We mould plastics, run our own toolroom and supply finished floor-care goods to shop labels. They ask for a low-priced round robot vacuum with a clip-on mop tank, for flats with hard floors and short carpet.

1. Volume is 100,000 a year. This is a cheap product, and cost comes before extra features.
2. We buy in metal parts, motors and cells. Assembly is by hand with screwdrivers and simple fixtures, and no unit may need adjusting.
3. The body is at most 320 mm across, soft sweeping parts excepted, and 350 mm long with the tank. It must run under furniture with 90 mm clear.
4. Mass is at most 2 kg without water.
5. Suction is 1,000 Pa. It carries 0.2 kg of dust, in at least 300 ml, and 0.175 kg of water.
6. It runs for 60 minutes on a charge and is full again within 4 hours.
7. It travels at 0.25 m/s or more, and cleans a path at least as wide as its body, so that wall edges are reached.
8. With the tank off it crosses rug edges and door strips 5 mm high. Mopping is for level hard floors, and the wheels must keep their grip.
9. It notices furniture at under 5 N, from the front or either side. It stops at stairs and when lifted.
10. It uses our present dock and remote control. The dock gives 12 V at 1 A through two upward contacts, 80 mm apart and 51 mm behind the robot's nose, which meet it 10 mm above the floor. Both signal in 38 kHz infrared.
11. Emptying, refilling and changing the mop cloth need no tools. The battery and sweeping parts come off with a screwdriver. With the dust container out, a 12 mm test finger must not reach the fan.
12. Noise is at most 65 dB(A) at 1 m.

The designer's answer:

**Loads and energy from the brief**

- Collision: about 2 kg loaded, at 0.3 m/s, is 0.5 × 2 × 0.3² = 0.09 J. Stopped in 4 mm, that is 23 N on average.
- Mopping drag: a full tank puts about 2.7 N on the cloth. With friction of 0.6 that is 1.6 N, and rolling adds about 0.8 N. Each wheel must pull 1.2 N.
- Energy: an average draw of 15 W for an hour needs 15 Wh. This leaves nothing for optional motors.

**Decisions**

1. **Two side brushes and a plain suction mouth.** A driven roller would clean carpet better. At 5 W it would raise the draw to 20 W, and a 14.8 Wh pack would last 44 minutes, one of 19.2 Wh 58. It also adds a gearbox, and bearings that collect hair. The brushes stand at y ±91 and reach 69 mm, so they sweep 320 mm. Their motors turn at 4,500 rpm, and two stages of 5.5 to 1 bring that to 149 rpm.

2. **Two 18650 cells in series, 7.4 V and 2,000 mAh.** Three in series need 12.6 V to fill, which a 12 V dock cannot give directly. The cells lie one over the other, so the pack is 19 mm long fore and aft. Side by side, with pocket walls, they would take 43 of the 46 mm between caster socket and duct, and leave 3 mm for clearances.

3. **Bin in the middle, fan at the tail, battery ahead of the axle.** A drawer at the tail would have to pass above the mop tank, whose top is at 30 mm, and would take the fan's place. A bin lifted out from above can reach down to 14 mm. The battery's weight ahead of the axle keeps the caster loaded, so the tail needs no support.

4. **A 52 mm closed impeller directly on its motor.** At 16,000 rpm the tip runs at 44 m/s, and air density times speed squared is 2.3 kPa. The 1,000 Pa asked for is 0.44 of that, reasonable for backward-curved blades. A 40 mm impeller would need 0.74. The volute hangs in three rubber grommets to keep vibration out of the shell. Two vanes split the inlet into channels 11.2 mm wide, against fingers.

5. **Three spur stages of 4 to 1 in each wheel arm.** The motor gives 2.2 mN m at 6,100 rpm. Through 64 to 1, at 70 % efficiency, that is 0.1 N m at 95 rpm, or 3.3 N at a 60 mm tyre, against 1.2 N needed. Two stages of 8 to 1 would need a 48 mm gear, whose teeth would run 6 mm above the floor before any case wall. Acetal gears run against nylon ones. The output runs in a bronze bush, the intermediate gears on 2 mm steel pins.

6. **Trailing arms with 15 mm of drop.** Fixed wheels would lose grip whenever the belly rests on an edge. The spring pulls 6.1 N at 21.6 mm above the pivot, which is 3.0 N at the tyre, 43.5 mm behind it. With part of the arm's weight it is about 3.4 N. The empty robot puts about 5.2 N there, so it stands on firm stops at a fixed height. A switch above each arm reports a lift in the last 3 mm of drop.

7. **A bumper guided at its nose alone.** Guided at both ends, it would not feel a blow from the side. Here each end can swing 2.5 mm, and the near paddle clears its light gate. Two springs of 0.19 N/mm, compressed 4 mm, give 0.77 N each. Through the paddles that is about 2 N at the trip point, and friction may bring it to 3 N.

8. **A mop tank that floats 0.8 mm up and down.** Fixed rigidly and slightly low, it would carry the tail and leave the tyres only the 3.4 N of springs and arms. Floating, its own weight presses the cloth. Two clips hold it when the robot is lifted: each lets go at about 10 N, and a full tank weighs 2.7 N. Felt wicks feed the water; a pump would need power and a lead.

9. **Infrared sensing.** Three boards look out through the bumper and also receive dock and remote. Three sensors look down, one at the nose and one ahead of each wheel.

10. **One main board over the battery.** Leads have slack at arms, bumper and top. Only leads that do the same job share a plug, so a wrong connection damages no electronics.

**How the pieces are made**

- Shells, bumper, bin, tank and wheel gearcases: moulded ABS, mostly 1.5 to 2 mm thick, with draft. The exhaust grille and bumper windows need slides.
- Sensor windows, button insert and light guide: moulded PC.
- Gears, paddles, caster and brush parts: moulded acetal or PA6. Impeller and shroud are glass-filled PA6, welded together.
- Tyres: moulded TPE. Filler plug: pressed silicone.
- Gaskets, inlet flap, wicks and mop cloth: die cut.
- Charging pads: stamped brass, nickel plated. Caster stem: cold headed. Springs: coiled stainless wire.
- Bought: motors, battery pack, switches, pins, bushes, screws, grommets, filter media and bristle tufts.

**Order of assembly**

1. Fit charging pads, sounder, drop sensors and caster to the chassis.
2. Lower in the finished wheel modules; add covers, lift switches and springs.
3. Fit brush drives, paddles and bumper springs.
4. Fit duct, fan and main board, and plug in the leads.
5. Build the top with buttons, bin, lid and front panel; plug in its leads and the bumper's, then close it with six screws from below.
6. Fit the bumper, then screw on its strip.
7. Fit the battery and its door, the brushes, and last the tank.

Battery, brushes, bin and tank come off from outside. Replacing the lid means opening the shell, because the panel's screws enter from below the deck.

**Check against the brief**

- Volume: not shown. Moulding suits 100,000 a year, but cavities, cycle times and assembly hours must be worked out.
- Assembly: missed in part. Most pieces are screwed or snapped and nothing needs adjusting, but tank, bumper windows and impeller need welding, and many small joints need glue or solder. Would you weld and glue these in the moulding shop, solder the charging pads' leads there, and buy boards, motors, switches and sounder ready soldered, at some extra cost?
- Cost: not costed; moulds, bought parts and labour must be priced before release.
- Size: met; 290 mm across (limit 320), 315 mm long with the tank (350), just under 80 mm high at the lid's lip (90).
- Mass: estimated at 1.65 kg; to be weighed.
- Suction: to be tested, with pick-up from short carpet.
- Dust: met; the space ahead of the filter, 48 × 117 × 57 mm and 18 × 117 × 36 mm over the step, is roughly 0.4 l against 0.3 l.
- Water: missed by about 11 ml, and to be tested; the tank works out at roughly 0.17 l, but its two hollow studs keep 2 × 21 × 7.5 × 19 mm, or 6 ml, of air. Its rear wall must move out by 4 mm: some 250 × 4 × 23 mm adds 23 ml, and the length becomes 319 mm.
- Run time: missed by a minute at rated load, where 14.8 Wh at 15 W lasts 59 minutes. Motors that run below their rating may make that up, which is to be tested. Ageing cells will fall short. The pack needs 2,600 mAh cells of the same size: 19.2 Wh last 77 minutes, and still an hour with a fifth lost.
- Recharge: 2.0 Ah at 0.83 A is 2.4 hours plus the final taper; 2.6 Ah, charged at 1 A, is 2.6 hours plus taper; to be tested, above all whether the larger pack is full when the charger's own timer stops it at 3 hours. If not, a charger with a longer timer is needed.
- Speed: met by calculation, 0.30 m/s against 0.25.
- Path width: met, 2 × (91 + 69) = 320 mm for a 290 mm body.
- 5 mm edges: missed on door strips. The mouth clears them at 7 mm, but the brushes' arms reach down to 4 mm and scrape a strip once the caster has passed it. The brush hubs must sit 2 mm higher, which lifts the arms to 6 mm, and the tufts must slope more to press on the floor as before. Moving slowly, the 22 mm caster roller needs a pull of 4.8 × 9.2 / 6 = 7.4 N over a square strip, which asks friction of 0.7 at the tyres. A larger roller must be worked out, and the pull is to be tested. With the tank on, its base is only 4 mm up and would catch.
- Grip when mopping: to be tested. Above (5.2 − 3.4) × 43.5 / 41.7 = 1.9 N a wheel, the drive swings the arms down and raises the body. Mopping needs 1.2 N, but a slow push against furniture with the tank on can pass that limit. Firmware must rest the wheels before it takes an open lift switch for a lift.
- Contact force: estimated at 3 N; to be tested from front and side.
- Stairs and lifting: to be tested. With the caster trailing, the nose sensor is 39 mm ahead of its roller, which leaves 0.13 s at full speed; just after reversing it is 23 mm and 0.08 s. Nothing looks down at the tail, so the robot may back only over floor that it has just crossed.
- Dock and remote: contact positions met, 80 mm apart, 51 mm behind the nose and 10 mm up; supply met, since 8.4 V at 1 A takes 8.4 of 12 W; signal range to be tested.
- Tool-free care, screwdriver service and finger guard: met; bin, plug and cloth come away by hand, two screws free the battery door and one each brush, and 11.2 mm channels stop the 12 mm finger.
- Noise: to be tested.

I have yet to put the higher brush hubs, the longer tank and the larger cells with their 1 A charge into the model that follows. All three hold up its release, and so do the costing, the caster roller and the welding question, where a no would change the moulded joints of tank, windows and impeller.

design.py (build123d, millimetres) builds the pieces and their assembly, and ends with product, the parts list, where each made piece names the folder of its shop programs. Its other words: bodies: what moves as one, the first standing still; joins: how the copies of a body hold; joints: a tree, each at 0 in the pose drawn; stops: copies that meet at the end of a range; couples: gears, screws, belts and cables; followers: pushed along until they touch; rolls: how it runs on the floor; springs: their two ends; cables: drawn only; order: each copy with the way it comes from, and how far; show: about six seconds of the product at work; along: threaded on before the wire is fixed; limbs: a latch, tab or flap that bends as part of its piece; yearly: how many are made in a year; spec: the ratings, loads, sizes and flows of such a product; drives: what moves each axis; tools: tool points with their payload. Part 1 of 4:

FILE: design.py
"""Slim round robot vacuum with a clip-on mop tank. The nose points to -x, the left side to -y."""
import functools
import math

from build123d import *


# Mouldings
WALL = 2
THIN = 1.6
DRAFT = 0.6
COVE, THIN_COVE, RIB_COVE = 1, 0.8, 0.5  # inside corners: half the wall, and a quarter of it at ribs
SHUT = 3  # the lean of an opening's edges, where the mould's halves shut on each other
SIDES = (-1, 1)  # left, right

# Skin
BODY_R = 145
HEIGHT = 78
SIDE_DRAFT = 1.5
SHOULDER_Z = 67
CREST_R, CREST_Z = 139.5, 77.5
GUTTER_R, GUTTER_Z = 131, 73
FLUTE_PITCH = 2  # degrees between the fine ribs of the rim
DECK_Z = 70
TOP_R = 130
TOP_Z = HEIGHT - WALL
JOINT_X, JOINT_GAP = -62, 0.6
SEAM_Z = 24.5
SHELL_END_X = 13
FRONT_X, FRONT_R, FRONT_SEAM_Z = 3, 136, 47  # the inner wall behind the bumper
GRILLE_Z, GRILLE_PITCH, GRILLE_SLOT = 46.7, 4.9, 3
GRILLE_HALF = (45, 49, 51.5, 51.5, 49, 45)
GRILLE_STAY_Y = 27
PILL_X, PILL_L, PILL_W, KEY_PITCH = -90, 40, 15, 20

# Underside
BELLY_Z = 10
FLOOR_Z = BELLY_Z + WALL
FLAT_X, FLAT_R, TAIL_SLOPE = -8, 106, 15
STEP_R = 128
DISH_R, DISH_Z = 30, 17
SHELL_SCREWS = [(x, s * y) for x, y in ((-107, 65), (16.5, 129), (104, 74)) for s in SIDES]
TOWER_Z = 40
FLOOR_RIBS = [((45.2, 67), (101, 71)), ((45.2, 112), (87, 112)), ((76, -1), (76, 69)), ((108, 74), (121, 74))]
JIG_HOLES = [(-124, s * 25) for s in SIDES]
LABEL_X, LABEL_L, LABEL_W = 31, 35, 66
SOUNDER_AT, SOUNDER_Z = (61, -81), 15
PADS = [(-94, s * 40) for s in SIDES]
PAD_L, PAD_W, PAD_T = 21, 13, 0.4
PAD_TAB_W, PAD_TAB_L = 6, 3
DROP_SITES = [Location((-129.6, 0, 0), 90), *[Location((-30, s * 125, 0), s * 13.5) for s in SIDES]]
DROP_L, DROP_W, DROP_FOOT_Z = 26, 8, 14
DROP_Z, DROP_SCREW_X, DROP_LEAD_X, DROP_RIB = 26, 17.5, -10.6, 1.2
SENSOR_WEB = [(-34.5, 119), (-31.4, 115), (-30, 118), (-24.5, 118), (-24.5, 121.4)]  # fills the wedge between a side sensor's housing and the wheel well
POCKETS = [(106, s * 50) for s in SIDES]
POCKET_L, POCKET_W = 25, 15
POCKET_Z, LEDGE_Z = 36, 27.5
HUB_RING = (26.5, 1, 0.5)  # diameter, width and depth of the groove round each brush hub

# Thread-forming screws: (diameter, pilot, clearance, boss)
BIG, SMALL, TINY = (2.9, 2.3, 3.2, 6.2), (2.2, 1.75, 2.5, 5), (1.7, 1.35, 2, 3.8)

# Bumper
STRIP_Z, BUMPER_Z, STRIP_R = 13.5, 15.8, 135.5
BUMPER_END_X = 3.5
BUMPER_TRAVEL = 4
COLUMN_R, COLUMN_D = 140.8, 4.4
COLUMN_TOP, STUB_Z = 24, GUTTER_Z - 1.4  # the top of a screw boss, and the underside of the stub over it
# The bumper is guided at its nose alone, by two lugs on the strip. Its ends have room to swing sideways, so a blow from the side slews it
GUIDE, GUIDE_PLAY, GUIDE_TOP = (-136.5, -132, 29.2, 32.7), 0.3, 21
END_POST, END_POST_D, SIDE_TRAVEL = (-3, 135.4), 3.6, 2.5  # the springs hold these posts of the strip against the chassis
LIP_Z, HOLD_DOWN_Z = DECK_Z + 0.4, 16.4  # between them the bumper has 1 mm of play in height
COLUMN_ANGLES = [180 + s * a for a in (17, 48, 84.5) for s in SIDES]
WINDOW_ANGLES = (180, 245, 115)
WINDOW_Z, WINDOW_L, WINDOW_H = 48.5, 65, 13
EYE_R, EYE_SCREW_X = 132, 14  # seat of the obstacle boards
PADDLE_X, PADDLE_Y, PADDLE_Z, PADDLE_H = -116, 30, 37, 4
NOSE_Y, NOSE_D, FLAG_ARM, PUSH_ARM, SEAT_Y = 52, 5, 24, 15, 16.5
PUSH_SPRING = dict(wire=0.4, outer=5, active_coils=12, free_length=15.5, fitted_length=PADDLE_Y - PADDLE_H / 2 - SEAT_Y)

# Drive wheels
AXLE_X, WHEEL_Y, WHEEL_D, WHEEL_W = 9, 108, 60, 14
AXLE_Z = WHEEL_D / 2
RIM_D, LUGS, LUG_H = 47, 12, 1.2
MODULE, PINION, GEAR, SHIFT = 0.5, 12, 48, 0.3  # three stages of 4 to 1
STAGE = MODULE * (PINION + GEAR) / 2
ARM = 3 * STAGE
ARM_ANGLE, ARM_DROP = 15, 21.5
PIVOT_X = AXLE_X - ARM * math.cos(math.radians(ARM_ANGLE))
PIVOT_Z = AXLE_Z + ARM * math.sin(math.radians(ARM_ANGLE))
CASE_Y, CASE_R, CASE_H = 69, 15, 27.4
CASE_SCREWS = [(0, -17.2), (26, 17.2), (ARM + 17.2, 0)]
MOTOR_SEAT, MOTOR_D, MOTOR_L, MOTOR_HOLES = 9.4, 24.4, 30.8, 17  # RF-370 can
GEAR_LEVELS, GEAR_FACES = (12.4, 16.2, 20.9), (3, 4, 6)  # above the case's floor
TRUNNION_D, STUB_D, PIN_D, PIN_FOOT = 27.6, 5, 2, 9
AXLE_D, AXLE_FLATS, BUSH_D, BUSH_L, HUB_SEAT = 8, 5.6, 12, 8, 41
HORN_L, HORN_W, HORN_T, HORN_LEAN = 22, 5, 3.4, 11
HORN_X = PIVOT_X - HORN_L * math.sin(math.radians(HORN_LEAN))
HORN_Y = CASE_Y + CASE_H - HORN_T / 2
HORN_Z = PIVOT_Z + HORN_L * math.cos(math.radians(HORN_LEAN))
EYELET_W, EYELET_T, EYELET_HOLE, EYELET_RIM, HORN_SEAT = 3.8, 2.4, 1.4, 2, 3.2  # the two eyes that the spring's crossed hooks hang in
SPRING_X, SPRING_Y = HORN_X + HORN_SEAT, CASE_Y + CASE_H - EYELET_T / 2
# Both lengths are taken inside the hooks. It pulls with 6.1 N, which is 3.4 N at the tyre: two thirds of the 5.2 N that the empty robot puts there
PULL_SPRING = dict(wire=0.7, outer=6, active_coils=30, free_length=31, fitted_length=44)
ANCHOR_X = SPRING_X + PULL_SPRING["fitted_length"]
WELL_X, WELL_Y = (-51, -30, 44), (67.4, 100.2, 117)  # front, step, rear; inboard, step, outboard
WELL_R, COVER_Z = 1.5, 59.3
COVER_SCREWS = [((-55.5, 61.5), (-51.5, 66.5)), ((-44, 108.5), (-44, 101.5)), ((52.5, 104), (45, 104))]  # boss, root of its web
TRIP_R, TRIP_D, TRIP_L = 21, 2.4, 5.5  # the horn's peg presses the lift switch in the last 3 mm of the wheel's drop
LIFT_Y, LIFT_PITCH, LIFT_T, LIFT_LEVER, LIFT_STROKE = 84.5, 6.5, 5.8, 12.5, 9.5
LIFT_X = PIVOT_X + TRIP_R * math.sin(math.radians(ARM_DROP - HORN_LEAN)) + TRIP_D / 2 + 6.1
LIFT_SCREW, LIFT_PEG = ((LIFT_X, LIFT_Y + s * LIFT_PITCH / 2) for s in SIDES)
TIE_X, TIE_Y, TIE_Z, TIE_POST, TIE_LOOP = -41.2, 30, 43, 3.4, 6.8  # the wheel leads are tied to these posts

# Side brushes
BRUSH_X, BRUSH_Y, BRUSH_R = -71, 91, 69
HUB_D, HUB_Z, HUB_H, HUB_WAIST, HUB_ARM = 24, 5, 9, 7.5, 23
TUFT_Z, TUFT_D, TUFT_FALL = 6.5, 3, 13  # where a tuft leaves its arm; unbent, its tip would stand 4 mm below the floor
FINE_MODULE, FINE_GEAR = 0.4, 66  # two stages of 5.5 to 1
FINE_STAGE = FINE_MODULE * (PINION + FINE_GEAR) / 2
BOX_Z, BOX_H, BOX_R, BOX_ANGLE, BOX_LUG, BOX_LUG_T = 19.2, 9.6, 15.5, -115, 18.6, 2.8
BRUSH_ANGLE = BOX_ANGLE + 35 * 360 / FINE_GEAR  # the brushes stand 35 teeth on from their cases
SPINDLE_D, SPINDLE_FLATS, SPINDLE_Z, NOSE_BUSH_D, FLAT_MOTOR_L = 7, 5, 9.5, 10, 12.3
COLLAR_D, JOURNAL_D, JOURNAL_L = 3.6, 2.6, 2.4  # the spindle's upper end runs in the lid

# Caster
CASTER_X, SOCKET_D, TRAIL, ROLLER_D, ROLLER_W = -99, 49, 8, 22, 20
SOCKET_Z, STEM_D, STEM_Z, STEM_L, CLIP_Z = 30, 4, 24.6, 15, 37.2
STEM_HEAD, STEM_GROOVE = (7, 1.2), (3.2, 0.65)  # the groove takes a DIN 6799 3.2 clip

# Battery: two 18650 cells, one over the other
DOOR_OUTLINE = [(-44, 43), (-73, 43), (-81, 17), (-81, -17), (-73, -43), (-44, -43)]
DOOR_SCREWS = [(-75.5, s * 19) for s in SIDES]
PACK_X, PACK_L, PACK_W, PACK_H, PACK_TOP = -58, 68, 19, 37.4, 50.5
DOOR_GATE = (PACK_X + 8.6, 0)
NICHE_X, NICHE_Y, NICHE_Z = -60.5, 38.6, 40  # beside the pack, for its connector
CONNECTOR = (10, 5.8, 14)  # a mated pair of three-pin XH housings

# Air path
MOUTH_X, MOUTH_Z = -16, 7
MOUTH = (10.5, 5.5, 37.5)  # half width in the middle and at the ends, half length
NECK, NECK_Z, DUCT_EAR_Y, DUCT_EAR_Z = (9.2, 6, 26), 32.6, 44, 17  # the way into the bin is 15 mm wide
DUCT_FOAM, PORT_FOAM = 3, 4.5  # each is squeezed by a third
BIN_X, BIN_HALF, BIN_R, BIN_WALL = (-20, 68), 60.5, 5, 1.5
BIN_NOSE_X, BIN_NOSE_HALF = -29, 31  # over the duct the bin reaches forward between the wheel motors
BIN_Z, BIN_TOP, SHELF_Z, STEP_X, HOOK_X, HOOK_Z = 14, 72.5, 34.6, -2, 24, 59.5
HOOK_W, HOOK_WINDOW, THUMB_Z, THUMB_OUT = 8, 1.8, 62, 4.2  # the cover's hooks, and the thumb tabs that open them
GATE_ROOM, GATE_DEPTH = 10, 0.7  # under the bin's gate, in the floor of its well
PEG_D, FLAP_PEGS = 3, [(-4.2, s * 16) for s in SIDES]
FILTER_X, FILTER_T = 48, 10
DETENT_Z, DETENT_L, DETENT_W, DETENT_H = 67.5, 3.2, 6, 0.5  # the filter clicks into two windows, and comes out at about 5 N
KEYING_Y, KEYING_W, KEYING_H = 54, 1.4, 2.5  # ribs on the filter's dirty side, which pass the front guides only
PULL_W, PULL_L, PULL_Z = 30, 8, 71  # the filter's pull tab
PORT_Z, PORT_W, PORT_H, VANE_T = 58, 36, 11, 1.2  # from the bin to the fan
FAN_X, IMPELLER_D, BLADES, BLADE_H, FAN_EYE_D = 104.5, 52, 9, 6.5, 24
VOLUTE_AT, VOLUTE_R, VOLUTE_Z, VOLUTE_H, HOOD_X = (-1, 2.2), 30, 36, 14, 70.7
VOLUTE_TOP = VOLUTE_Z + VOLUTE_H
OUTLET_X, OUTLET_Y = 28.5, 13  # the volute's end, and its tongue
FAN_LUG_ANGLES, FAN_MOTOR_D, FAN_MOTOR_L, FAN_HOLES = (100, 258, 338), 28, 20, 16
FAN_EAR_ANGLES, FAN_EAR_R, FAN_EAR_T = (125, 235, 300), 39, 1.5
MOUNT_D, MOUNT_HOLE, MOUNT_BORE, MOUNT_FLANGE, MOUNT_SQUEEZE = 12, 8, 5, 1.8, 0.25  # rubber grommet 8 x 5 for a 1.5 mm panel
MOUNT_Z, MOUNT_TOP = VOLUTE_TOP - FAN_EAR_T - MOUNT_FLANGE + MOUNT_SQUEEZE, VOLUTE_TOP + MOUNT_FLANGE - MOUNT_SQUEEZE

# Lid, panel and boards
HINGE_X, HINGE_Y, HINGE_Z, HINGE_D, HINGE_W, LID_OPEN = -70, 72, 72.5, 3.6, 18, 95
CATCH_X, CATCH_Z, LID_RESTS = 116, 72.7, [(95, s * 62) for s in SIDES]
PANEL_SCREWS, KEY_SCREWS = [(HINGE_X + 4.5, s * HINGE_Y + k * 15.5) for s in SIDES for k in SIDES], [(PILL_X, s * 13) for s in SIDES]
KEY_BOARD, KEY_LEAD_X, SMALL_BOARD_T = (-119, -68, -17, 17), -115, 1
MAINS_AT = (60, 90)  # the power switch under the lid
BOARD, BOARD_Z, BOARD_T = (-108, -54, -52, 52), 54.5, 1.6
BOARD_SCREWS = [(x, s * y) for x, y in ((-103, 9.5), (-67, 30)) for s in SIDES]
EYE_BOARD, DROP_BOARD, TAIL_BOARD = (-17.5, 17.5, -7, 7), (-14.5, 20.5, -3.5, 3.5), (-10.5, 10.5, -15, 5)
EYE_LEAD, TAIL_LEAD_Y, TERMINAL_X, GH_HEIGHT = (0, 3.5), -11.3, 8, 4
PLUG_PITCH = {"XH": 2.5, "EH": 2.5, "PH": 2, "ZH": 1.5}  # JST series
# Only leads that do the same job have the same plug; those of fan, keys and sounder leave their last way empty
SOCKETS = {  # edge of the main board, place along it, series, ways
    "left wheel": ("rear", -42, "PH", 5), "left lift": ("rear", -31, "ZH", 2), "sounder": ("rear", -22, "ZH", 3), "fan": ("rear", -9, "XH", 4),
    "battery": ("rear", 5, "XH", 3), "switch": ("rear", 19, "XH", 2), "right lift": ("rear", 31, "ZH", 2), "right wheel": ("rear", 42, "PH", 5),
    "dock plus": ("front", -45, "EH", 3), "front drop": ("front", -21, "PH", 3), "front eye": ("front", 21, "PH", 4), "keys": ("front", 34.5, "PH", 6), "dock minus": ("front", 46.5, "EH", 2),
    **{f"{side} {what}": (side, x, "PH", ways) for side in ("left", "right") for what, x, ways in (("brush", -66.5, 2), ("eye", -83.5, 4), ("drop", -94, 3))}}

# Mop tank
TANK_R, TANK_TOP, TANK_Z, TANK_SEAM, TANK_WALL = 159, 30, 4, 7, 1.5
TANK_FRONT, TANK_CORNER = (78.5, 107), (104, 123)
BULGE_X, BULGE_R = 131, 39
PLUG_X, PLUG_L, PLUG_W, FILLER_Y, FILLER_D, TETHER_Y = 157.5, 34, 13, 4, 10, -11
VENT_AT = (151.5, -25)
TAIL_X, TAIL_D, TAIL_W = 158.5, 12, 10
TAIL_Z = 6.5  # the roller stands clear of the floor, and carries the tank only over sills
FLOAT, TANK_PLAY = 0.8, 0.3  # the tank rides up and down on its studs, so its own weight presses the pad
STUD_W, CLIP_X, CLIP_T, CLIP_PLAY, BARB = 10.8, (105, 117), 1.4, 0.13, 0.9
WICKS = [(130, s * 58) for s in SIDES]
TANK_STAYS = [(x, s * y) for x, y in ((85, 104), (103, 108), (118, 82), (146, 34)) for s in SIDES]
MOP_R, MOP_T, MOP_CORNERS = 153, 3, [(50, 81), (64, 100), (104, 114)]
EDGING_W, STITCH_PITCH = 3.6, 3


# ---------------------------------------------------------------- sketches and features
def tan(degrees):
    return math.tan(math.radians(degrees))


def polar(r, degrees, x=0, y=0):
    return (x + r * math.cos(math.radians(degrees)), y + r * math.sin(math.radians(degrees)))


def disc(d, *centres):
    with BuildSketch() as s:
        with Locations(*(centres or [(0, 0)])):
            Circle(d / 2)
    return s.sketch


def rect(x0, x1, y0, y1, r=0):
    with BuildSketch() as s:
        with Locations(((x0 + x1) / 2, (y0 + y1) / 2)):
            Rectangle(abs(x1 - x0), abs(y1 - y0))
        if r:
            fillet(s.vertices(), r)
    return s.sketch


def tiles(length, width, *centres, r=0):
    with BuildSketch() as s:
        with Locations(*(centres or [(0, 0)])):
            add(rect(-length / 2, length / 2, -width / 2, width / 2, r))
    return s.sketch


def slot(a, b, width):
    with BuildSketch() as s:
        SlotCenterPoint(((a[0] + b[0]) / 2, (a[1] + b[1]) / 2), b, width)
    return s.sketch


def shape(points, r=0):
    area = sum(a[0] * b[1] - a[1] * b[0] for a, b in zip(points, [*points[1:], points[0]]))
    with BuildSketch() as s:
        Polygon(*(points if area > 0 else points[::-1]), align=None)
        if r:
            fillet(s.vertices(), r)
    return s.sketch


def grown(outline, by):
    with BuildSketch() as s:
        add(outline)
        if by:
            offset(amount=by, kind=Kind.INTERSECTION)
    return s.sketch


def both(outline):
    """An outline of the right side, and its mirror image on the left."""
    with BuildSketch() as s:
        add(outline)
        mirror(about=Plane.XZ)
    return s.sketch


def flatted(d, flats):
    return disc(d) & tiles(d + 1, flats)


def prism(outline, z0, z1, lean=DRAFT, on=Plane.XY):
    """The outline at z0, drawn to z1; its walls lean in by the draft."""
    with BuildPart() as p:
        extrude(Pos(0, 0, z0) * outline, amount=abs(z1 - z0), dir=(0, 0, z1 - z0))
        if lean:
            neutral = Plane((0, 0, z0), z_dir=(0, 0, z1 - z0))
            add([s.draft([f for f in s.faces() if abs(f.normal_at().Z) < 0.5], neutral, lean) for s in p.solids()], mode=Mode.REPLACE)
    return p.part if on is Plane.XY else on.location * p.part


def corners(part, way, where):
    """Sharp edges, inside corners if way is -1 and outside ones if it is 1, whose middle meets the condition where(x, y, z)."""
    sides = {}
    for face in part.faces():
        for edge in face.edges():
            sides.setdefault(edge, []).append(face)
    near = [(edge, faces) for edge, faces in sides.items() if len(faces) == 2 and where(*edge @ 0.5)]
    return [edge for edge, (a, b) in near if way * a.normal_at(edge @ 0.5).cross(b.normal_at(edge @ 0.5)).dot(edge % 0.5) > 0.4]


def cove(part, radius, where=lambda x, y, z: True):
    """Rounds inside corners of the part that is being built."""
    fillet(corners(part, -1, where), radius)


def ease(part, radius, where=lambda x, y, z: True):
    """Rounds outside corners of the part that is being built."""
    fillet(corners(part, 1, where), radius)


def level(height):
    return lambda x, y, z: abs(z - height) < 0.01


def pad(outline, z0, z1, lean=DRAFT, on=Plane.XY):
    add(prism(outline, z0, z1, lean, on))


def pocket(outline, z0, z1, lean=DRAFT, on=Plane.XY):
    add(prism(outline, z0, z1, lean, on), mode=Mode.SUBTRACT)


def capped(outline, z0, z1, radius, lean=DRAFT):
    """A drafted prism, rounded all round its far end."""
    with BuildPart() as p:
        pad(outline, z0, z1, lean)
        ease(p.part, radius, level(z1))
    return p.part


def posts(d, centres, root, tip):
    pad(disc(d, *centres), tip, root, -DRAFT)


def holes(d, centres, z0, z1, lean=0):
    pocket(disc(d, *centres), z0, z1, lean)


def bore(d, centres, z0, z1, land):
    """A true land of 3 mm from the height land upward, with a lead-in of 1 degree toward each end."""
    holes(d, centres, land, land + 3)
    for start, end in ((land, z0), (land + 3, z1)):
        if start != end:
            holes(d, centres, start, end, -1)


def pilots(screw, centres, mouth, floor):
    holes(screw[1], centres, mouth, floor, DRAFT)
    holes(screw[0] + 0.1, centres, mouth, mouth + math.copysign(0.4, floor - mouth), 40)


def turned(section, x=0, y=0):
    """A section in (r, z), revolved about the upright through x, y."""
    with BuildPart() as p:
        revolve(Plane.XZ * section, Axis.Z)
    return Pos(x, y) * p.part


ACROSS = Plane((0, 0, 0), x_dir=(1, 0, 0), z_dir=(0, -1, 0))  # sketch in (x, z), drawn toward -y
ALONG = Plane.YZ  # sketch in (y, z), drawn toward +x


def radial(angle):
    """Sketch in (tangent, z), drawn outward at that bearing."""
    return Plane((0, 0, 0), x_dir=(*polar(1, angle + 90), 0), z_dir=(*polar(1, angle), 0))


def teeth(module, count, shift, turn=0):
    """Involute spur teeth of 20 degrees with 0.15 module of backlash in a pair; one tooth stands at the angle turn."""
    pitch = module * count / 2
    base, tip, root = pitch * math.cos(math.radians(20)), pitch + module * (1 + shift), pitch - module * (1.25 - shift)
    roll = lambda r: math.tan(a := math.acos(min(base / r, 1))) - a
    half = lambda r: math.degrees((math.pi / 2 - 0.075 + 2 * shift * tan(20)) / count + roll(pitch) - roll(r))
    low = max(base, root)
    radii = (low, low + 0.4 * (tip - low), tip)
    edges = []
    for k in range(count):
        at = turn + k * 360 / count
        up, down = ([polar(r, at + s * half(r)) for r in radii] for s in SIDES)
        foot, heel, toe = polar(root, at - half(low)), polar(root, at + half(low)), polar(root, at + 360 / count - half(low))
        edges += [Edge.make_three_point_arc(*up), Edge.make_line(up[2], down[2]), Edge.make_three_point_arc(*down[::-1]), Edge.make_line(heel, toe)]
        if low > root:
            edges += [Edge.make_line(foot, up[0]), Edge.make_line(down[0], heel)]
    with BuildSketch() as s:
        make_face(edges)
    return s.sketch


def pinion(module):
    return teeth(module, PINION, SHIFT)


def wheel_teeth(module, count):
    return teeth(module, count, -SHIFT, 180 / count)


# ---------------------------------------------------------------- body
def side_r(z):
    return BODY_R - (z - STRIP_Z) * tan(SIDE_DRAFT)


def belly_z(x, y):
    return BELLY_Z + max(math.hypot(x - FLAT_X, y) - FLAT_R, 0) * tan(TAIL_SLOPE)


def belly_section(lift):
    """All that lies under the flat belly and its sloping rim, raised by lift."""
    z = BELLY_Z + lift
    with BuildSketch() as s:
        add(shape([(0, 0), (190, 0), (190, z + (190 - FLAT_R) * tan(TAIL_SLOPE)), (FLAT_R, z), (0, z)]))
        fillet(s.vertices().filter_by_position(Axis.X, FLAT_R - 1, FLAT_R + 1), 30)
    return s.sketch


def dishes(lift):
    """All that lies under the dishes of the brushes, raised by lift."""
    with BuildSketch() as s:
        add(shape([(0, 0), (DISH_R + 12 + lift, 0), (DISH_R - 9 + lift / 2, DISH_Z + lift), (0, DISH_Z + lift)]))
        fillet(s.vertices().group_by(Axis.Y)[-1].sort_by(Axis.X)[-1], 12 + lift)
    return [turned(s.sketch, BRUSH_X, side * BRUSH_Y) for side in SIDES]


@functools.cache
def underside(lift):
    """The room under the chassis: belly, the dishes of the brushes, and the step that the bumper strip slides into."""
    with BuildPart() as p:
        add(turned(belly_section(lift), FLAT_X))
        pad(rect(-150, 0, -150, 150) - disc(2 * (STEP_R - lift)), DISH_Z + lift, 1, -10)
        if lift == WALL:
            cove(p.part, COVE, lambda x, y, z: x < FLAT_X and math.hypot(x, y) < STEP_R)
        add(dishes(lift))
    return p.part


def rooted(outline, top, radius, lean=DRAFT, on_dish=False):
    """Stands walls or bosses on the chassis's floor, with a fillet along their feet."""
    root, floor = BELLY_Z + 1, WALL - 0.02
    with BuildPart() as p:
        add(dishes(floor) if on_dish else turned(belly_section(floor), FLAT_X))
        pad(outline, root, top + 4, lean)
        cove(p.part, radius)
        add(prism(grown(outline, 2 * radius), root, top, 0), mode=Mode.INTERSECT)
    return p.part


def floor_posts(d, centres, tip):
    """Bosses of that diameter at the tip."""
    add(rooted(disc(d + 2 * (tip - BELLY_Z - 1) * tan(DRAFT), *centres), tip, THIN_COVE))


def front_plan(inset, end):
    return disc(2 * (FRONT_R - inset), (FRONT_X, 0)) & rect(-150, end, -150, 150)


def rear_plan(r, start):
    return disc(2 * r) & rect(start, 150, -150, 150)


def well_plan(out):
    (x0, x1, x2), (y0, y1, y2) = WELL_X, WELL_Y
    with BuildSketch() as s:
        add(shape([(x0 - out, y0 - out), (x2 + out, y0 - out), (x2 + out, y2 + out), (x1 - out, y2 + out), (x1 - out, y1 + out), (x0 - out, y1 + out)]))
        hollow = lambda v: abs(v.X - x1 + out) + abs(v.Y - y1 - out) < 0.01
        fillet([v for v in s.vertices() if not hollow(v)], WELL_R + out)
        fillet([v for v in s.vertices() if hollow(v)], WELL_R)
    return s.sketch


def wheel_opening():
    with BuildSketch() as s:
        add(rect(-20.3, 36, WELL_Y[0] + 0.6, 100))
        add(rect(WELL_X[1] + 0.6, WELL_X[2] - 0.6, 96.5, WELL_Y[2] - 0.6))
        fillet(s.vertices(), 2.5)
    return s.sketch


def pivot_seats(side):
    """The bores of a wheel arm's trunnion and stub, half in the chassis and half in the cover."""
    spans = ((TRUNNION_D, WELL_Y[0] - 2.6, WELL_Y[0] + 1), (STUB_D, WELL_Y[1] - 1, WELL_Y[1] + 2.6))
    return [prism(disc(d + 0.25, (PIVOT_X, PIVOT_Z)), -side * y0, -side * y1, 0, ACROSS) for d, y0, y1 in spans]


def lens(sizes, x, out=0):
    """The lens-shaped section of the suction duct."""
    wide, end, long = (v + out for v in sizes)
    with BuildSketch() as s:
        with BuildLine():
            ThreePointArc((x + end, -long), (x + wide, 0), (x + end, long))
            Line((x + end, long), (x - end, long))
            ThreePointArc((x - end, long), (x - wide, 0), (x - end, -long))
            Line((x - end, -long), (x + end, -long))
        make_face()
        fillet(s.vertices(), 0.8 * end)
    return s.sketch


def door_plan(out):
    return grown(shape(DOOR_OUTLINE, 2), out)


def at_sites(outline):
    return Sketch([face for site in DROP_SITES for face in (site * outline).faces()])


def drop_cells(inset, r):
    """The two cells of a drop sensor, either side of the rib that keeps the sender's light off the receiver."""
    return tiles((DROP_L - DROP_RIB) / 2 - 2 * inset, DROP_W - 2 * inset, *[(s * (DROP_L + DROP_RIB) / 4, 0) for s in SIDES], r=r)


def box_place(side):
    return Location((BRUSH_X, side * BRUSH_Y, BOX_Z), side * BOX_ANGLE)


def flat(place):
    return (place.position.X, place.position.Y)


BOX_SCREWS = [flat(box_place(s) * Pos(FINE_STAGE, k * BOX_LUG)) for s in SIDES for k in SIDES]
DROP_SCREWS = [flat(site * Pos(DROP_SCREW_X, 0)) for site in DROP_SITES]
DUCT_SCREWS = [(MOUTH_X, s * DUCT_EAR_Y) for s in SIDES]
FAN_LUGS = [polar(VOLUTE_R + 3.5, a, *VOLUTE_AT) for a in FAN_LUG_ANGLES]
FAN_EARS = [polar(FAN_EAR_R, a, *VOLUTE_AT) for a in FAN_EAR_ANGLES]
FAN_POSTS = [(FAN_X + x, y) for x, y in FAN_EARS]
PADDLE_POSTS = [(PADDLE_X, s * PADDLE_Y) for s in SIDES]
COLUMNS = [polar(COLUMN_R, a) for a in COLUMN_ANGLES]
STOP_X = COLUMNS[-1][0] + COLUMN_D / 2 + 0.1 + BUMPER_TRAVEL  # front face of the cheeks that the bumper's end bosses stop on


def eye_gaps(z0, z1):
    """Gaps in the inner wall, in which the obstacle boards move with the bumper."""
    for angle, (t0, t1) in zip(WINDOW_ANGLES, ((-23, 23), (-27, 22), (-22, 27))):
        yield prism(Rot(0, 0, angle) * rect(127, 140, t0, t1), z0, z1, SHUT)


def end_room():
    """The room in which an end post of the bumper strip moves; it rests against the front face."""
    (x, y), r = END_POST, END_POST_D / 2
    return rect(x - r, x + r + BUMPER_TRAVEL + 0.3, y - r - SIDE_TRAVEL - 0.2, BODY_R)


def guide_room():
    """The slot that a lug of the bumper strip runs in; the lug bears on its outer side."""
    _, back, inner, outer = GUIDE
    return rect(-BODY_R, back + BUMPER_TRAVEL + 0.4, inner - 0.8, outer + GUIDE_PLAY)


def plug_way():
    """The harness's XH plug passes up through this opening crosswise; turned square, its connector stays below."""
    return prism(rect(NICHE_X - 3.3, NICHE_X + 3.3, NICHE_Y - 7.2, NICHE_Y + 3.3), NICHE_Z, PACK_TOP + WALL + 0.5, -SHUT)


def clip_windows():
    """Open stretches in the outer walls of the tank pockets; the tank's barbs catch on their sills."""
    y = POCKETS[1][1] + POCKET_W / 2
    return prism(both(rect(CLIP_X[0] - 0.4, CLIP_X[1] + 0.4, y - 0.3, y + WALL + 1)), LEDGE_Z, POCKET_Z + 1, -SHUT)


def belly_rims(part, outline):
    """The edges in which openings of that outline meet the belly."""
    plan = outline.faces()
    on_rim = lambda v: abs(v.Z - belly_z(v.X, v.Y)) < 0.3 and any(face.is_inside((v.X, v.Y, 0)) for face in plan)
    return [edge for edge in part.edges() if all(on_rim(edge @ t) for t in (0.5, 0, 1))]


def make_chassis():
    root = BELLY_Z + 1
    cover_bosses = [(x, s * y) for (x, y), _ in COVER_SCREWS for s in SIDES]
    pack = tiles(PACK_W + 1.4, PACK_L + 1.2, (PACK_X, 0), r=2)
    blank = (rect(-150, 150, -150, 150), 0, HEIGHT, 0)  # a block round the chassis, which takes its openings a set at a time
    with BuildPart() as room:
        pad(front_plan(WALL, 18) + rear_plan(side_r(SEAM_Z) - 3.6, 17.5), FRONT_SEAM_Z + 1, BELLY_Z)
        add(underside(WALL), mode=Mode.SUBTRACT)
        ease(room.part, COVE, lambda x, y, z: z < SEAM_Z and math.hypot(x, y) > STEP_R + 1.5)
    with BuildPart() as p:
        # tray, with the inner wall behind the bumper and the lip that locates the shell
        tail = disc(2 * side_r(SEAM_Z)) & shape([(4, -130), (17, -150), (150, -150), (150, 150), (17, 150), (4, 130)])
        pad(front_plan(0, 16) + tail, SEAM_Z, BELLY_Z - 1)
        pad(front_plan(0, 16), SEAM_Z, FRONT_SEAM_Z)
        pad(rear_plan(side_r(SEAM_Z) - WALL - 0.25, 19), SEAM_Z, SEAM_Z + 2.5)
        add(room.part, mode=Mode.SUBTRACT)
        add(list(eye_gaps(FRONT_SEAM_Z + 1, 38)), mode=Mode.SUBTRACT)
        pocket(rect(-140, -127, -22, 22), FRONT_SEAM_Z, DROP_Z, 3)
        pocket(both(rect(-135, -116, 36, 58) + rect(-135, -104, 57, 76) - disc(11, SHELL_SCREWS[1])), FRONT_SEAM_Z + 1, PADDLE_Z - 2, 3)  # the paddles reach through here
        cheeks = rect(STOP_X, 5, END_POST[1] - 6.3, FRONT_R - 0.5) + rect(STOP_X, 0, FRONT_R - 1, END_POST[1] + SIDE_TRAVEL + 1.9)
        guides = rect(GUIDE[1] - 2.3, GUIDE[1] + 6.2, GUIDE[3], GUIDE[3] + 2.3) + rect(GUIDE[1] + 2.8, GUIDE[1] + 6.2, GUIDE[2] - 2.6, GUIDE[3])
        pad(both(cheeks + guides), SEAM_Z, DISH_Z - 1)  # stops and guides of the bumper

        # wheel wells, battery pocket, caster socket and tank pockets
        add(rooted(both(well_plan(2.2) - well_plan(0)), PIVOT_Z, COVE))
        add(rooted(both(slot(*[(WELL_X[0] - 1.1, y) for y in (WELL_Y[0] + 2.6, WELL_Y[1] - 1)], 2.16)), SEAM_Z, COVE, on_dish=True))
        pad(both(Sketch() + [slot(at, web, THIN + 0.3) for at, web in COVER_SCREWS]), root, PIVOT_Z - 2)
        pad(door_plan(WALL), root, FLOOR_Z + THIN)
        pad(grown(pack, WALL), root, PACK_TOP + WALL)
        cove(p.part, RIB_COVE, lambda x, y, z: abs(z - FLOOR_Z - THIN) < 0.01 and abs(y) < PACK_L / 2 + 3)
        pad(tiles(15.4, 11, (NICHE_X, NICHE_Y), r=2), root, NICHE_Z + THIN)
        pad(both(rect(PACK_X + PACK_W / 2, TIE_X, TIE_Y - 0.6, TIE_Y + 0.6)), TIE_Z - 5, root, -DRAFT)
        posts(TIE_POST, [(TIE_X, s * TIE_Y) for s in SIDES], root, TIE_Z + 3)
        add(rooted(disc(SOCKET_D + 2 * WALL, (CASTER_X, 0)), SOCKET_Z + WALL, COVE))
        add(rooted(tiles(POCKET_L + 2 * WALL, POCKET_W + 2 * WALL, *POCKETS, r=3), POCKET_Z, COVE))
        pad(disc(23.4, SOUNDER_AT), root, SOUNDER_Z + 2.5)
        add([rooted(both(slot(a, b, 1.4)), SEAM_Z - 1, RIB_COVE, 0.5) for a, b in FLOOR_RIBS])
        pad(tiles(8.6, 7, *[(PADDLE_X + PUSH_ARM, s * (SEAT_Y + 1.7)) for s in SIDES]), SOCKET_Z + 1, PADDLE_Z + 5)

        # bosses
        with BuildPart():
            posts(9.6, SHELL_SCREWS[:4], root, TOWER_Z + 1.5)
            floor_posts(9.6, SHELL_SCREWS[4:], TOWER_Z + 1.5)
            pad(both(slot(SHELL_SCREWS[1], polar(132.5, 148.7), WALL)), root, PADDLE_Z - 3)
            posts(11.6, JIG_HOLES, root, 19.5)
            posts(10.4, DOOR_SCREWS, root, 15.3)
            posts(SMALL[3], DOOR_SCREWS, root, 21)
            floor_posts(SMALL[3], DUCT_SCREWS, DUCT_EAR_Z)
            posts(SMALL[3], BOX_SCREWS, root, BOX_Z + BOX_H - BOX_LUG_T)
            posts(BIG[3], cover_bosses, root, PIVOT_Z)
            posts(BIG[3], FAN_POSTS, root, MOUNT_Z)
            pad(tiles(9.6, 1.2, *FAN_POSTS) + tiles(1.2, 9.6, *FAN_POSTS), MOUNT_Z, root, -0.5)
            pad(disc(MOUNT_BORE, *FAN_POSTS), MOUNT_Z, MOUNT_TOP)  # the washers stop here, with the grommets' flanges squeezed by 14 %
            posts(BIG[3] + 0.4, PADDLE_POSTS, root, PADDLE_Z)
            posts(4.7, PADDLE_POSTS, PADDLE_Z, PADDLE_Z + PADDLE_H + 0.3)
            posts(SMALL[3], BOARD_SCREWS[:2], SOCKET_Z + 1, BOARD_Z)
            posts(SMALL[3], BOARD_SCREWS[2:], PACK_TOP + 1, BOARD_Z)
            posts(8, [(CASTER_X, 0)], SOCKET_Z + 1, CLIP_Z - 0.2)
            pad(both(shape(SENSOR_WEB)), DROP_Z, root, -DRAFT)
            pad(at_sites(slot((14.5, 0), (DROP_SCREW_X, 0), SMALL[3] + 0.6)), DROP_Z, root, -DRAFT)
        add(underside(0), mode=Mode.SUBTRACT)

        # drop sensor housings and charging pad seats
        pad(at_sites(tiles(DROP_L + 2 * THIN, DROP_W + 2 * THIN, r=2)), DROP_FOOT_Z, DROP_Z)
        pocket(at_sites(drop_cells(0, 1)), DROP_Z, BELLY_Z)
        pocket(at_sites(tiles(DROP_L + 4, DROP_W + 3.6, r=1)), DROP_Z, FRONT_SEAM_Z + 1, -DRAFT)
        pocket(both(DROP_SITES[2] * rect(-DROP_L / 2 - 2, DROP_L / 2 + 2, 0, DROP_W + 1)), DROP_Z, FRONT_SEAM_Z + 1, -DRAFT)  # the wall is open over the side sensors
        pad(tiles(PAD_W + 8, PAD_L + 8.4, *PADS, r=3.5), BELLY_Z, FLOOR_Z)
        pocket(tiles(PAD_W + 6.4, PAD_L + 7, *PADS, r=3), BELLY_Z, BELLY_Z + PAD_T, 0)
        pocket(tiles(PAD_TAB_W + 2, PAD_L + 3, *PADS, r=1), FLOOR_Z + 2, FLOOR_Z, 0)
        pocket(tiles(PAD_TAB_W + 0.4, 1.4, *[(x, y + s * (PAD_L / 2 - 0.6)) for x, y in PADS for s in SIDES]), BELLY_Z, FLOOR_Z + 1, 0)

        # what opens downward
        add(capped(pack, BELLY_Z, PACK_TOP, COVE), mode=Mode.SUBTRACT)
        pad(disc(SMALL[3], *BOARD_SCREWS[2:]), PACK_TOP + 1, PACK_TOP - 2.4, 1)
        with BuildPart(mode=Mode.INTERSECT):
            pad(*blank)
            pocket(both(wheel_opening()), BELLY_Z - 1, 20, 0)
            pocket(lens(MOUTH, MOUTH_X, 0.1), BELLY_Z, FLOOR_Z, 0)
            pocket(door_plan(0.25), BELLY_Z, BELLY_Z + THIN, 0)
            pocket(both(rect(-48, -41.5, 38.3, 42.3)), BELLY_Z + THIN, FLOOR_Z + THIN, 0)
            pocket(both(rect(-44, -40, 38.3, 42.3)), FLOOR_Z, FLOOR_Z + THIN, 0)
            pocket(rect(NICHE_X - 6, NICHE_X + 6, PACK_L / 2 - 1, NICHE_Y + 3.7, 0.6), BELLY_Z, NICHE_Z)
            add(plug_way(), mode=Mode.SUBTRACT)
            pocket(both(end_room() + guide_room()), BUMPER_Z, GUIDE_TOP + 1.5)
            pocket(both(end_room() + guide_room()) - front_plan(0.05, 16), GUIDE_TOP + 1.5, SEAM_Z, 0)
            add(capped(disc(SOCKET_D, (CASTER_X, 0)), BELLY_Z, SOCKET_Z, COVE), mode=Mode.SUBTRACT)
            holes(STEM_D + 0.2, [(CASTER_X, 0)], SOCKET_Z, CLIP_Z)
            holes(7, SHELL_SCREWS, BELLY_Z, TOWER_Z - WALL, DRAFT)
            holes(BIG[2], SHELL_SCREWS, TOWER_Z - WALL, TOWER_Z)
            holes(6.4, JIG_HOLES, BELLY_Z, 17.5, DRAFT)
            notch = lambda at, width: slot(at, [1.05 * v for v in at], width)
            pocket(both(notch(SHELL_SCREWS[1], 8.4) + notch(JIG_HOLES[1], 6.8)), BELLY_Z, DISH_Z)  # the front holes open into the step
            holes(7.6, DOOR_SCREWS, BELLY_Z, 13.3)
            pilots(SMALL, DOOR_SCREWS, 13.3, 19.6)
            holes(NOSE_BUSH_D + 0.2, [(BRUSH_X, s * BRUSH_Y) for s in SIDES], DISH_Z, DISH_Z + WALL)
            pocket(both(disc(HUB_RING[0] + HUB_RING[1], (BRUSH_X, BRUSH_Y)) - disc(HUB_RING[0] - HUB_RING[1], (BRUSH_X, BRUSH_Y))), DISH_Z, DISH_Z + HUB_RING[2], 0)
            add(capped(tiles(POCKET_L, POCKET_W, *POCKETS, r=1.5), BELLY_Z, POCKET_Z - WALL, COVE), mode=Mode.SUBTRACT)
            pocket(tiles(1.2, 6, *[(x - POCKET_L / 2 + 0.9, y) for x, y in POCKETS]), POCKET_Z - WALL, POCKET_Z, 0)
            add(clip_windows(), mode=Mode.SUBTRACT)
        chamfer(belly_rims(p.part, tiles(POCKET_L + 1, POCKET_W + 1, *POCKETS)), 1.2)  # leads the tank's studs in
        chamfer(belly_rims(p.part, disc(8, *SHELL_SCREWS[2:])), 0.7)
        chamfer(belly_rims(p.part, both(grown(wheel_opening(), 0.2))), 0.5)
        pocket(tiles(LABEL_L, LABEL_W, (LABEL_X, 0), r=2.5) - disc(6, (LABEL_X, 0)), BELLY_Z, BELLY_Z + 0.3, 0)
        holes(2.5, [SOUNDER_AT, *[polar(5, 180 + 72 * k, *SOUNDER_AT) for k in range(5)]], BELLY_Z, SOUNDER_Z)

        # what opens upward
        pocket(both(rect(PADDLE_X + PUSH_ARM - 2.7, PADDLE_X + PUSH_ARM + 2.7, SEAT_Y + 0.05, SEAT_Y + 8)), SOCKET_Z + WALL, PADDLE_Z + 6, -DRAFT)
        pad(both(rect(PADDLE_X + PUSH_ARM - 0.6, PADDLE_X + PUSH_ARM + 0.6, SEAT_Y - 1, SEAT_Y + 5)), SOCKET_Z + 1, PADDLE_Z - 0.6)
        with BuildPart(mode=Mode.INTERSECT):
            pad(*blank)
            holes(20.2, [SOUNDER_AT], SOUNDER_Z + 2.5, SOUNDER_Z)
            holes(16.8, [SOUNDER_AT], SOUNDER_Z, SOUNDER_Z - 1.5)
            holes(BIG[3] + 0.5, SHELL_SCREWS, TOWER_Z + 1.5, TOWER_Z, 8)
            add([seat for s in SIDES for seat in pivot_seats(s)], mode=Mode.SUBTRACT)
            pilots(BIG, cover_bosses, PIVOT_Z, PIVOT_Z - 19)
            pilots(BIG, FAN_POSTS, MOUNT_TOP, MOUNT_TOP - 22)
            pilots(BIG, PADDLE_POSTS, PADDLE_Z + PADDLE_H + 0.3, 20)
            pilots(SMALL, BOARD_SCREWS[:2], BOARD_Z, SOCKET_Z + 6)
            pilots(SMALL, BOARD_SCREWS[2:], BOARD_Z, PACK_TOP - 1.4)
            pilots(SMALL, DUCT_SCREWS, DUCT_EAR_Z, root + 0.4)
            pilots(SMALL, BOX_SCREWS, BOX_Z + BOX_H - BOX_LUG_T, 19)
            pilots(SMALL, DROP_SCREWS, DROP_Z, 20)
    return p.part


def rim_section(z0, inner=False, radius=0):
    """Side wall, shoulder, crest and gutter, filled to the axis; inner gives the room behind them."""
    with BuildSketch() as s:
        with BuildLine():
            if inner:
                r = side_r(SHOULDER_Z) - WALL
                wall = Polyline((0, z0), (side_r(z0) - WALL, z0), (r, SHOULDER_Z))
                TangentArc(wall @ 1, (CREST_R, CREST_Z - 2.3), tangent=wall % 1)
                Polyline((CREST_R, CREST_Z - 2.3), (GUTTER_R + 1.8, GUTTER_Z - 1.4), (GUTTER_R + 1.6, DECK_Z - WALL), (0, DECK_Z - WALL), (0, z0))
            else:
                wall = Polyline((0, z0), (side_r(z0), z0), (side_r(SHOULDER_Z), SHOULDER_Z))
                TangentArc(wall @ 1, (CREST_R + 1, CREST_Z), tangent=wall % 1)
                Polyline((CREST_R + 1, CREST_Z), (CREST_R, CREST_Z), (GUTTER_R, GUTTER_Z), (GUTTER_R - 0.2, DECK_Z), (0, DECK_Z), (0, z0))
        make_face()
        if radius:
            fillet([v for v in s.vertices() if v.X > 1 and (v.Y > DECK_Z if inner else abs(v.Y - DECK_Z) < 0.01)], radius)
    return s.sketch


def flutes(first, last):
    """The fine grooves between the ribs of the gutter."""
    slope = math.degrees(math.atan2(CREST_Z - GUTTER_Z, CREST_R - GUTTER_R))
    groove = prism(shape([(0, -0.45), (2.2, 0.3), (-2.2, 0.3)]), 0.6, 9, 0, ALONG)
    groove = Pos(GUTTER_R, 0, GUTTER_Z) * Rot(0, -slope, 0) * groove
    return [Rot(0, 0, a) * groove for a in range(first, last + 1, FLUTE_PITCH)]


def end_plane(x, z, way):
    """The drafted end of the shell or bumper; way: the side on which the piece lies."""
    return Plane((x, 0, z), z_dir=(way, 0, -tan(DRAFT)))

def bin_plan(out):
    (x0, x1), nose = BIN_X, BIN_NOSE_HALF
    half = [(BIN_NOSE_X, nose), (x0, nose), (x0, BIN_HALF), (x1, BIN_HALF)]
    with BuildSketch() as s:
        add(shape(half + [(x, -y) for x, y in half[::-1]]))
        hollow = lambda v: abs(v.X - x0) + abs(abs(v.Y) - nose) < 0.01
        fillet([v for v in s.vertices() if not hollow(v)], BIN_R)
        fillet([v for v in s.vertices() if hollow(v)], 3.5)
    return grown(s.sketch, out)


def bin_body(out, top, foot=None, radius=None):
    """The dust bin's stepped body, grown by out, with rounded corners; its well has a foot and a radius of its own."""
    with BuildPart() as p:
        pad(bin_plan(out + (top - BIN_TOP) * tan(1)), top, foot or BIN_Z - out, 1)
        pocket(rect(-40, STEP_X - out, -80, 80), BIN_Z - 4, SHELF_Z - out, 1)
        cove(p.part, THIN_COVE - min(out, 0))
        ease(p.part, radius or THIN_COVE + BIN_WALL + out, lambda x, y, z: z < SHELF_Z + 2)
    return p.part


def port_plan(out):
    return tiles(PORT_W + 2 * out, PORT_H + 2 * out, (0, PORT_Z), r=2 + out / 2)


def hinge_blocks():
    return both(tiles(8, WALL, *[(HINGE_X, HINGE_Y + s * (HINGE_W / 2 + 1.3)) for s in SIDES]))


def hinge_bores():
    return [prism(disc(HINGE_D + 0.25, (HINGE_X, HINGE_Z)), s * HINGE_Y - HINGE_W / 2 - 3, s * HINGE_Y + HINGE_W / 2 + 3, 0, ACROSS) for s in SIDES]


def hook_room(wall):
    """Beside the bin, the room for its cover's hooks and thumb tabs, grown by a wall."""
    y0, y1, top = BIN_HALF + 2.9 + wall, BIN_HALF + THUMB_OUT + 2.9 + wall, DECK_Z + 1 - 1.5 * wall
    z0, z1 = HOOK_Z - 3.5 - wall, THUMB_Z - 0.7 - wall
    with BuildPart() as p:
        pad(tiles(18 + 2 * wall, 2 * y1, (HOOK_X, 0)), top, z0)
        pocket(both(rect(HOOK_X - 15, HOOK_X + 15, y0, y1 + 1)), z1, z0 - 1, -DRAFT)
        cove(p.part, THIN_COVE)
        ease(p.part, THIN_COVE + wall, lambda x, y, z: z < top - 0.1)
    return p.part


def gasket_gap():
    return prism(rect(BIN_X[1] - 2, BIN_X[1] + PORT_FOAM + 0.5, -24.1, 24.1), PORT_Z - 10.6, DECK_Z + 1, -SHUT)


def make_upper_shell():
    under = DECK_Z - WALL
    with BuildPart() as outer:
        add(turned(rim_section(SEAM_Z, radius=COVE)))
        split(bisect_by=end_plane(SHELL_END_X, SEAM_Z, 1))
    with BuildPart() as room:
        pad(front_plan(WALL + 0.2, 17), FRONT_SEAM_Z - 1, under)
        ease(room.part, COVE, lambda x, y, z: x < 16 and z > under - 1)
        add(turned(rim_section(SEAM_Z - 1, True, COVE)).split(end_plane(SHELL_END_X + WALL, SEAM_Z, 1)))
        pad(front_plan(-0.4, 17), SEAM_Z - 1, FRONT_SEAM_Z)
    with BuildPart() as p:
        add(outer.part)
        pad(front_plan(0.2, 16), FRONT_SEAM_Z, DECK_Z)
        add(room.part, mode=Mode.SUBTRACT)
        add(flutes(-82, 82), mode=Mode.SUBTRACT)
        add(list(eye_gaps(FRONT_SEAM_Z - 1, WINDOW_Z + 10)), mode=Mode.SUBTRACT)

        # exhaust grille: four open rows between two blind ones, a middle bar and two sunk stays
        rows = [GRILLE_Z + (k - 2.5) * GRILLE_PITCH for k in range(6)]
        bars = [rect(s * 1.2, s * half, z - GRILLE_SLOT / 2, z + GRILLE_SLOT / 2, 1.2) for half, z in zip(GRILLE_HALF, rows) for s in SIDES]
        skin = turned(shape([(0, 20), (side_r(20) - 0.8, 20), (side_r(70) - 0.8, 70), (0, 70)]))
        add(prism(Sketch() + bars, BODY_R + 1, 125, 1, ALONG) - skin, mode=Mode.SUBTRACT)
        open_rows = prism(Sketch() + bars[2:-2], BODY_R + 1, 125, 1, ALONG)
        add(open_rows - prism(tiles(2, 40, *[(s * GRILLE_STAY_Y, GRILLE_Z) for s in SIDES]), 125, BODY_R + 2, 1, ALONG), mode=Mode.SUBTRACT)

        # bin well, with room for the cover's hooks and thumb tabs
        add(bin_body(0.5 + THIN, DECK_Z - 1, BIN_Z - THIN, COVE + THIN))
        add(hook_room(THIN))
        cove(p.part, THIN_COVE, lambda x, y, z: abs(y) < BIN_HALF + 12 and BIN_NOSE_X - 5 < x < BIN_X[1] + 5)
        add([bin_body(0.5, DECK_Z + 1, BIN_Z, COVE), hook_room(0)], mode=Mode.SUBTRACT)
        guides = prism(both(rect(BIN_X[0] - 1, BIN_X[0] + 1, 39, 41)), SHELF_Z - 1, DECK_Z - 3) & bin_body(1, DECK_Z, radius=COVE)
        add(guides - bin_body(0.1, DECK_Z, radius=COVE))  # they keep the bin back against the fan's port
        pocket(lens(NECK, MOUTH_X, 1.75), SHELF_Z, SHELF_Z - 3, 0)
        add(gasket_gap(), mode=Mode.SUBTRACT)
        holes(GATE_ROOM, [(HOOK_X, 0)], BIN_Z, BIN_Z - GATE_DEPTH, 45)

        # deck: bosses, ribs, hinge saddles, catch and cut-outs
        posts(BIG[3], SHELL_SCREWS, under + 0.5, TOWER_Z)
        pad(both(slot(SHELL_SCREWS[1], (-45, 65), 1.2) - rect(-77, -40, 60, 70) + slot(SHELL_SCREWS[5], (69, 50), 1.2)), under + 0.5, under - 3)
        pad(both(slot(SHELL_SCREWS[3], (14.6, 133.4), 4.4)), under + 0.5, FRONT_SEAM_Z)
        pilots(BIG, SHELL_SCREWS, TOWER_Z, TOWER_Z + 22)
        pad(hinge_blocks(), DECK_Z, HINGE_Z, 0)
        add(hinge_bores(), mode=Mode.SUBTRACT)
        pocket(both(rect(HINGE_X - 3.5, HINGE_X + 18.5, HINGE_Y - HINGE_W / 2 - 0.3, HINGE_Y + HINGE_W / 2 + 0.3)), under, DECK_Z, 0)
        pad(disc(9, (CATCH_X, 0)), DECK_Z, CATCH_Z)
        holes(6.15, [(CATCH_X, 0)], CATCH_Z, CATCH_Z - 3)
        holes(SMALL[2], PANEL_SCREWS + KEY_SCREWS, under, DECK_Z)
        pocket(tiles(6, 16, (KEY_LEAD_X, 0), r=2), under, DECK_Z, 0)
        pocket(tiles(13.6, 8.6, MAINS_AT), under, DECK_Z, 0)
    return p.part


def top_plate(x0, x1):
    with BuildPart() as p:
        pad(disc(2 * TOP_R), TOP_Z, HEIGHT, 0)
        fillet(p.edges().group_by(Axis.Z)[-1], 0.9)
        add(prism(rect(x0, x1, -140, 140), TOP_Z - 1, HEIGHT + 1, 0), mode=Mode.INTERSECT)
    return p.part


def pill(out):
    return slot((PILL_X - (PILL_L - PILL_W) / 2, 0), (PILL_X + (PILL_L - PILL_W) / 2, 0), PILL_W + 2 * out)


def make_front_panel():
    edge = JOINT_X - JOINT_GAP / 2
    stop_z = HINGE_Z + HINGE_D / 2 / math.cos(math.radians(LID_OPEN - 90)) + 7 * tan(LID_OPEN - 90)
    with BuildPart() as p:
        add(top_plate(-140, edge))
        pocket(shape([(edge - 0.4, HEIGHT + 0.1), (edge + 0.1, HEIGHT + 0.1), (edge + 0.1, HEIGHT - 0.4)]), -130, 130, 0, ACROSS)
        pocket(pill(0.25), TOP_Z, HEIGHT, 0)
        pad((disc(2 * 124) - disc(2 * 122.7)) & rect(-140, -70, -140, 140), TOP_Z, DECK_Z)
        pad(both(rect(-112, -65, 39.4, 40.6)), TOP_Z, DECK_Z + 2)
        posts(SMALL[3], PANEL_SCREWS, TOP_Z, DECK_Z)
        posts(SMALL[3], KEY_SCREWS, TOP_Z, DECK_Z + SMALL_BOARD_T)
        pad(hinge_blocks(), TOP_Z, HINGE_Z)
        pad(both(tiles(30, 1.3, *[(edge - 15.3, HINGE_Y + s * (HINGE_W / 2 + 1.3)) for s in SIDES])), TOP_Z, HINGE_Z)
        add(hinge_bores(), mode=Mode.SUBTRACT)
        # the open lid bears on two pads next to the screws; the panel is thicker between them
        beam = lambda half: both(tiles(1.6, 2 * half, (HINGE_X + 6.3, HINGE_Y)))
        pad(both(tiles(14, HINGE_W + 2, (HINGE_X + 0.1, HINGE_Y))), TOP_Z, stop_z + 0.2, 0)
        pad(beam(HINGE_W / 2 + 1) - beam(HINGE_W / 2 - 3.5), TOP_Z, stop_z, 0)
        pad(beam(14.5) - beam(HINGE_W / 2 + 0.4), TOP_Z, DECK_Z)
        pilots(SMALL, PANEL_SCREWS, DECK_Z, TOP_Z + 0.6)
        pilots(SMALL, KEY_SCREWS, DECK_Z + SMALL_BOARD_T, TOP_Z + 0.6)
    return p.part


NECK_IN, NECK_OUT = 9.8, 13.6  # the lid's goosenecks, from the hinge


def make_lid():
    edge = JOINT_X + JOINT_GAP / 2
    h = HINGE_D / 2
    gooseneck = shape([(-h, 0), (-h - 0.1, -NECK_OUT), (NECK_OUT - 2, -NECK_OUT), (NECK_OUT, 2 - NECK_OUT), (NECK_OUT + 0.2, 4), (NECK_IN, 4), (NECK_IN, -NECK_IN), (h, -NECK_IN), (h, 0)])
    with BuildPart() as lip:
        with BuildSketch(ALONG.offset(TOP_R - 11)):
            add(shape([(-17, HEIGHT - 2), (17, HEIGHT - 2), (11, HEIGHT - 0.2), (-11, HEIGHT - 0.2)]))
        with BuildSketch(ALONG.offset(TOP_R + 1)):
            add(shape([(-18, HEIGHT - 0.6), (18, HEIGHT - 0.6), (11, HEIGHT + 1.6), (-11, HEIGHT + 1.6)]))
        loft()
        add(prism(disc(2 * TOP_R - 0.6), TOP_Z + 1, HEIGHT + 3, 5), mode=Mode.INTERSECT)
    with BuildPart() as p:
        add(top_plate(edge, 140))
        add(lip.part)
        pocket(shape([(edge - 0.1, TOP_Z + 1.1), (edge - 0.1, TOP_Z - 0.1), (edge + 1.1, TOP_Z - 0.1)]), -130, 130, 0, ACROSS)
        pocket(rect(TOP_R - 7, TOP_R + 5, -13, 13, 3), TOP_Z, TOP_Z + 0.8, 40)
        ribs = [tiles(1.2, 260, (x, 0)) for x in (-50, 0, 50, 85)] + [tiles(260, 1.2, (0, s * 45)) for s in SIDES]
        pad(((Sketch() + ribs) & disc(2 * 122) & rect(-50.6, 130, -130, 130)), TOP_Z, BIN_TOP + BIN_WALL + 0.1, 0)
        posts(3, LID_RESTS, TOP_Z, DECK_Z)
        pad(disc(9, (CATCH_X, 0)), TOP_Z, TOP_Z - 3)
        holes(6.15, [(CATCH_X, 0)], TOP_Z - 3, TOP_Z)
        gussets = both(Sketch() + [rect(edge + 4, 0, y - 0.7, y + 0.7) for y in (HINGE_Y + k * (HINGE_W / 2 - 0.8) for k in (-1, 0, 1))])
        taper = shape([(edge, TOP_Z), (edge, DECK_Z + 0.5), (edge + 16, DECK_Z + 0.5), (0, TOP_Z - 0.6), (0, TOP_Z)])
        add(prism(gussets, TOP_Z, DECK_Z) & prism(taper, -100, 100, 0, ACROSS))
        for s in SIDES:
            pad(Pos(HINGE_X, HINGE_Z) * gooseneck, s * HINGE_Y - HINGE_W / 2, s * HINGE_Y + HINGE_W / 2, 0, ACROSS)
            pad(disc(HINGE_D, (HINGE_X, HINGE_Z)), s * HINGE_Y - HINGE_W / 2 - 2.5, s * HINGE_Y + HINGE_W / 2 + 2.5, 0, ACROSS)
    return p.part


def make_button_insert():
    with BuildPart() as p:
        pad(pill(0), TOP_Z, HEIGHT, 0)
        chamfer(p.edges().group_by(Axis.Z)[-1], 0.3)
        pad(pill(1.5), TOP_Z, TOP_Z - 1.2, 0)
        pocket(pill(-1.4), TOP_Z - 1.2, HEIGHT - 1.5, 2)
        posts(2.2, [(PILL_X + s * PILL_L / 2, 0) for s in SIDES], TOP_Z - 1, DECK_Z + SMALL_BOARD_T)
        pocket(indicator(0.05), HEIGHT, TOP_Z, 0)
    return p.part


def indicator(out):
    return tiles(1.2 + 2 * out, 9 + 2 * out, (PILL_X, 0), r=0.4)


def make_light_guide():
    with BuildPart() as p:
        pad(indicator(0), HEIGHT - 1.5, HEIGHT, 0)
        pad(indicator(0.7), HEIGHT - 1.5, DECK_Z + 3, 3)
    return p.part


def make_battery_door():
    with BuildPart() as p:
        pad(door_plan(0) - disc(SOCKET_D + 0.4, (CASTER_X, 0)), BELLY_Z, BELLY_Z + THIN, 0)
        pad(disc(7.2, *DOOR_SCREWS), BELLY_Z + THIN, 13.3, 0)
        holes(4.6, DOOR_SCREWS, BELLY_Z, BELLY_Z + 2)
        holes(SMALL[2], DOOR_SCREWS, BELLY_Z, 13.3)
        posts(2.2, [DOOR_GATE], BELLY_Z + THIN, FLOOR_Z + 1.4)  # it is fed through this pip, beside the pack
        tongue = shape([(-46, BELLY_Z + 1), (-44, BELLY_Z + 1), (-44, FLOOR_Z + 0.1), (-42, FLOOR_Z + 0.1), (-42, FLOOR_Z + 1.4), (-46, FLOOR_Z + 1.4)])
        for s in SIDES:
            pad(tongue, s * 38.6, s * 41, 0, ACROSS)
    return p.part


PAD_CORNER = 1.5
PAD_BEND, PAD_RELIEF = 0.35, (0.8, 1.3)  # inside radius; width and depth of the reliefs
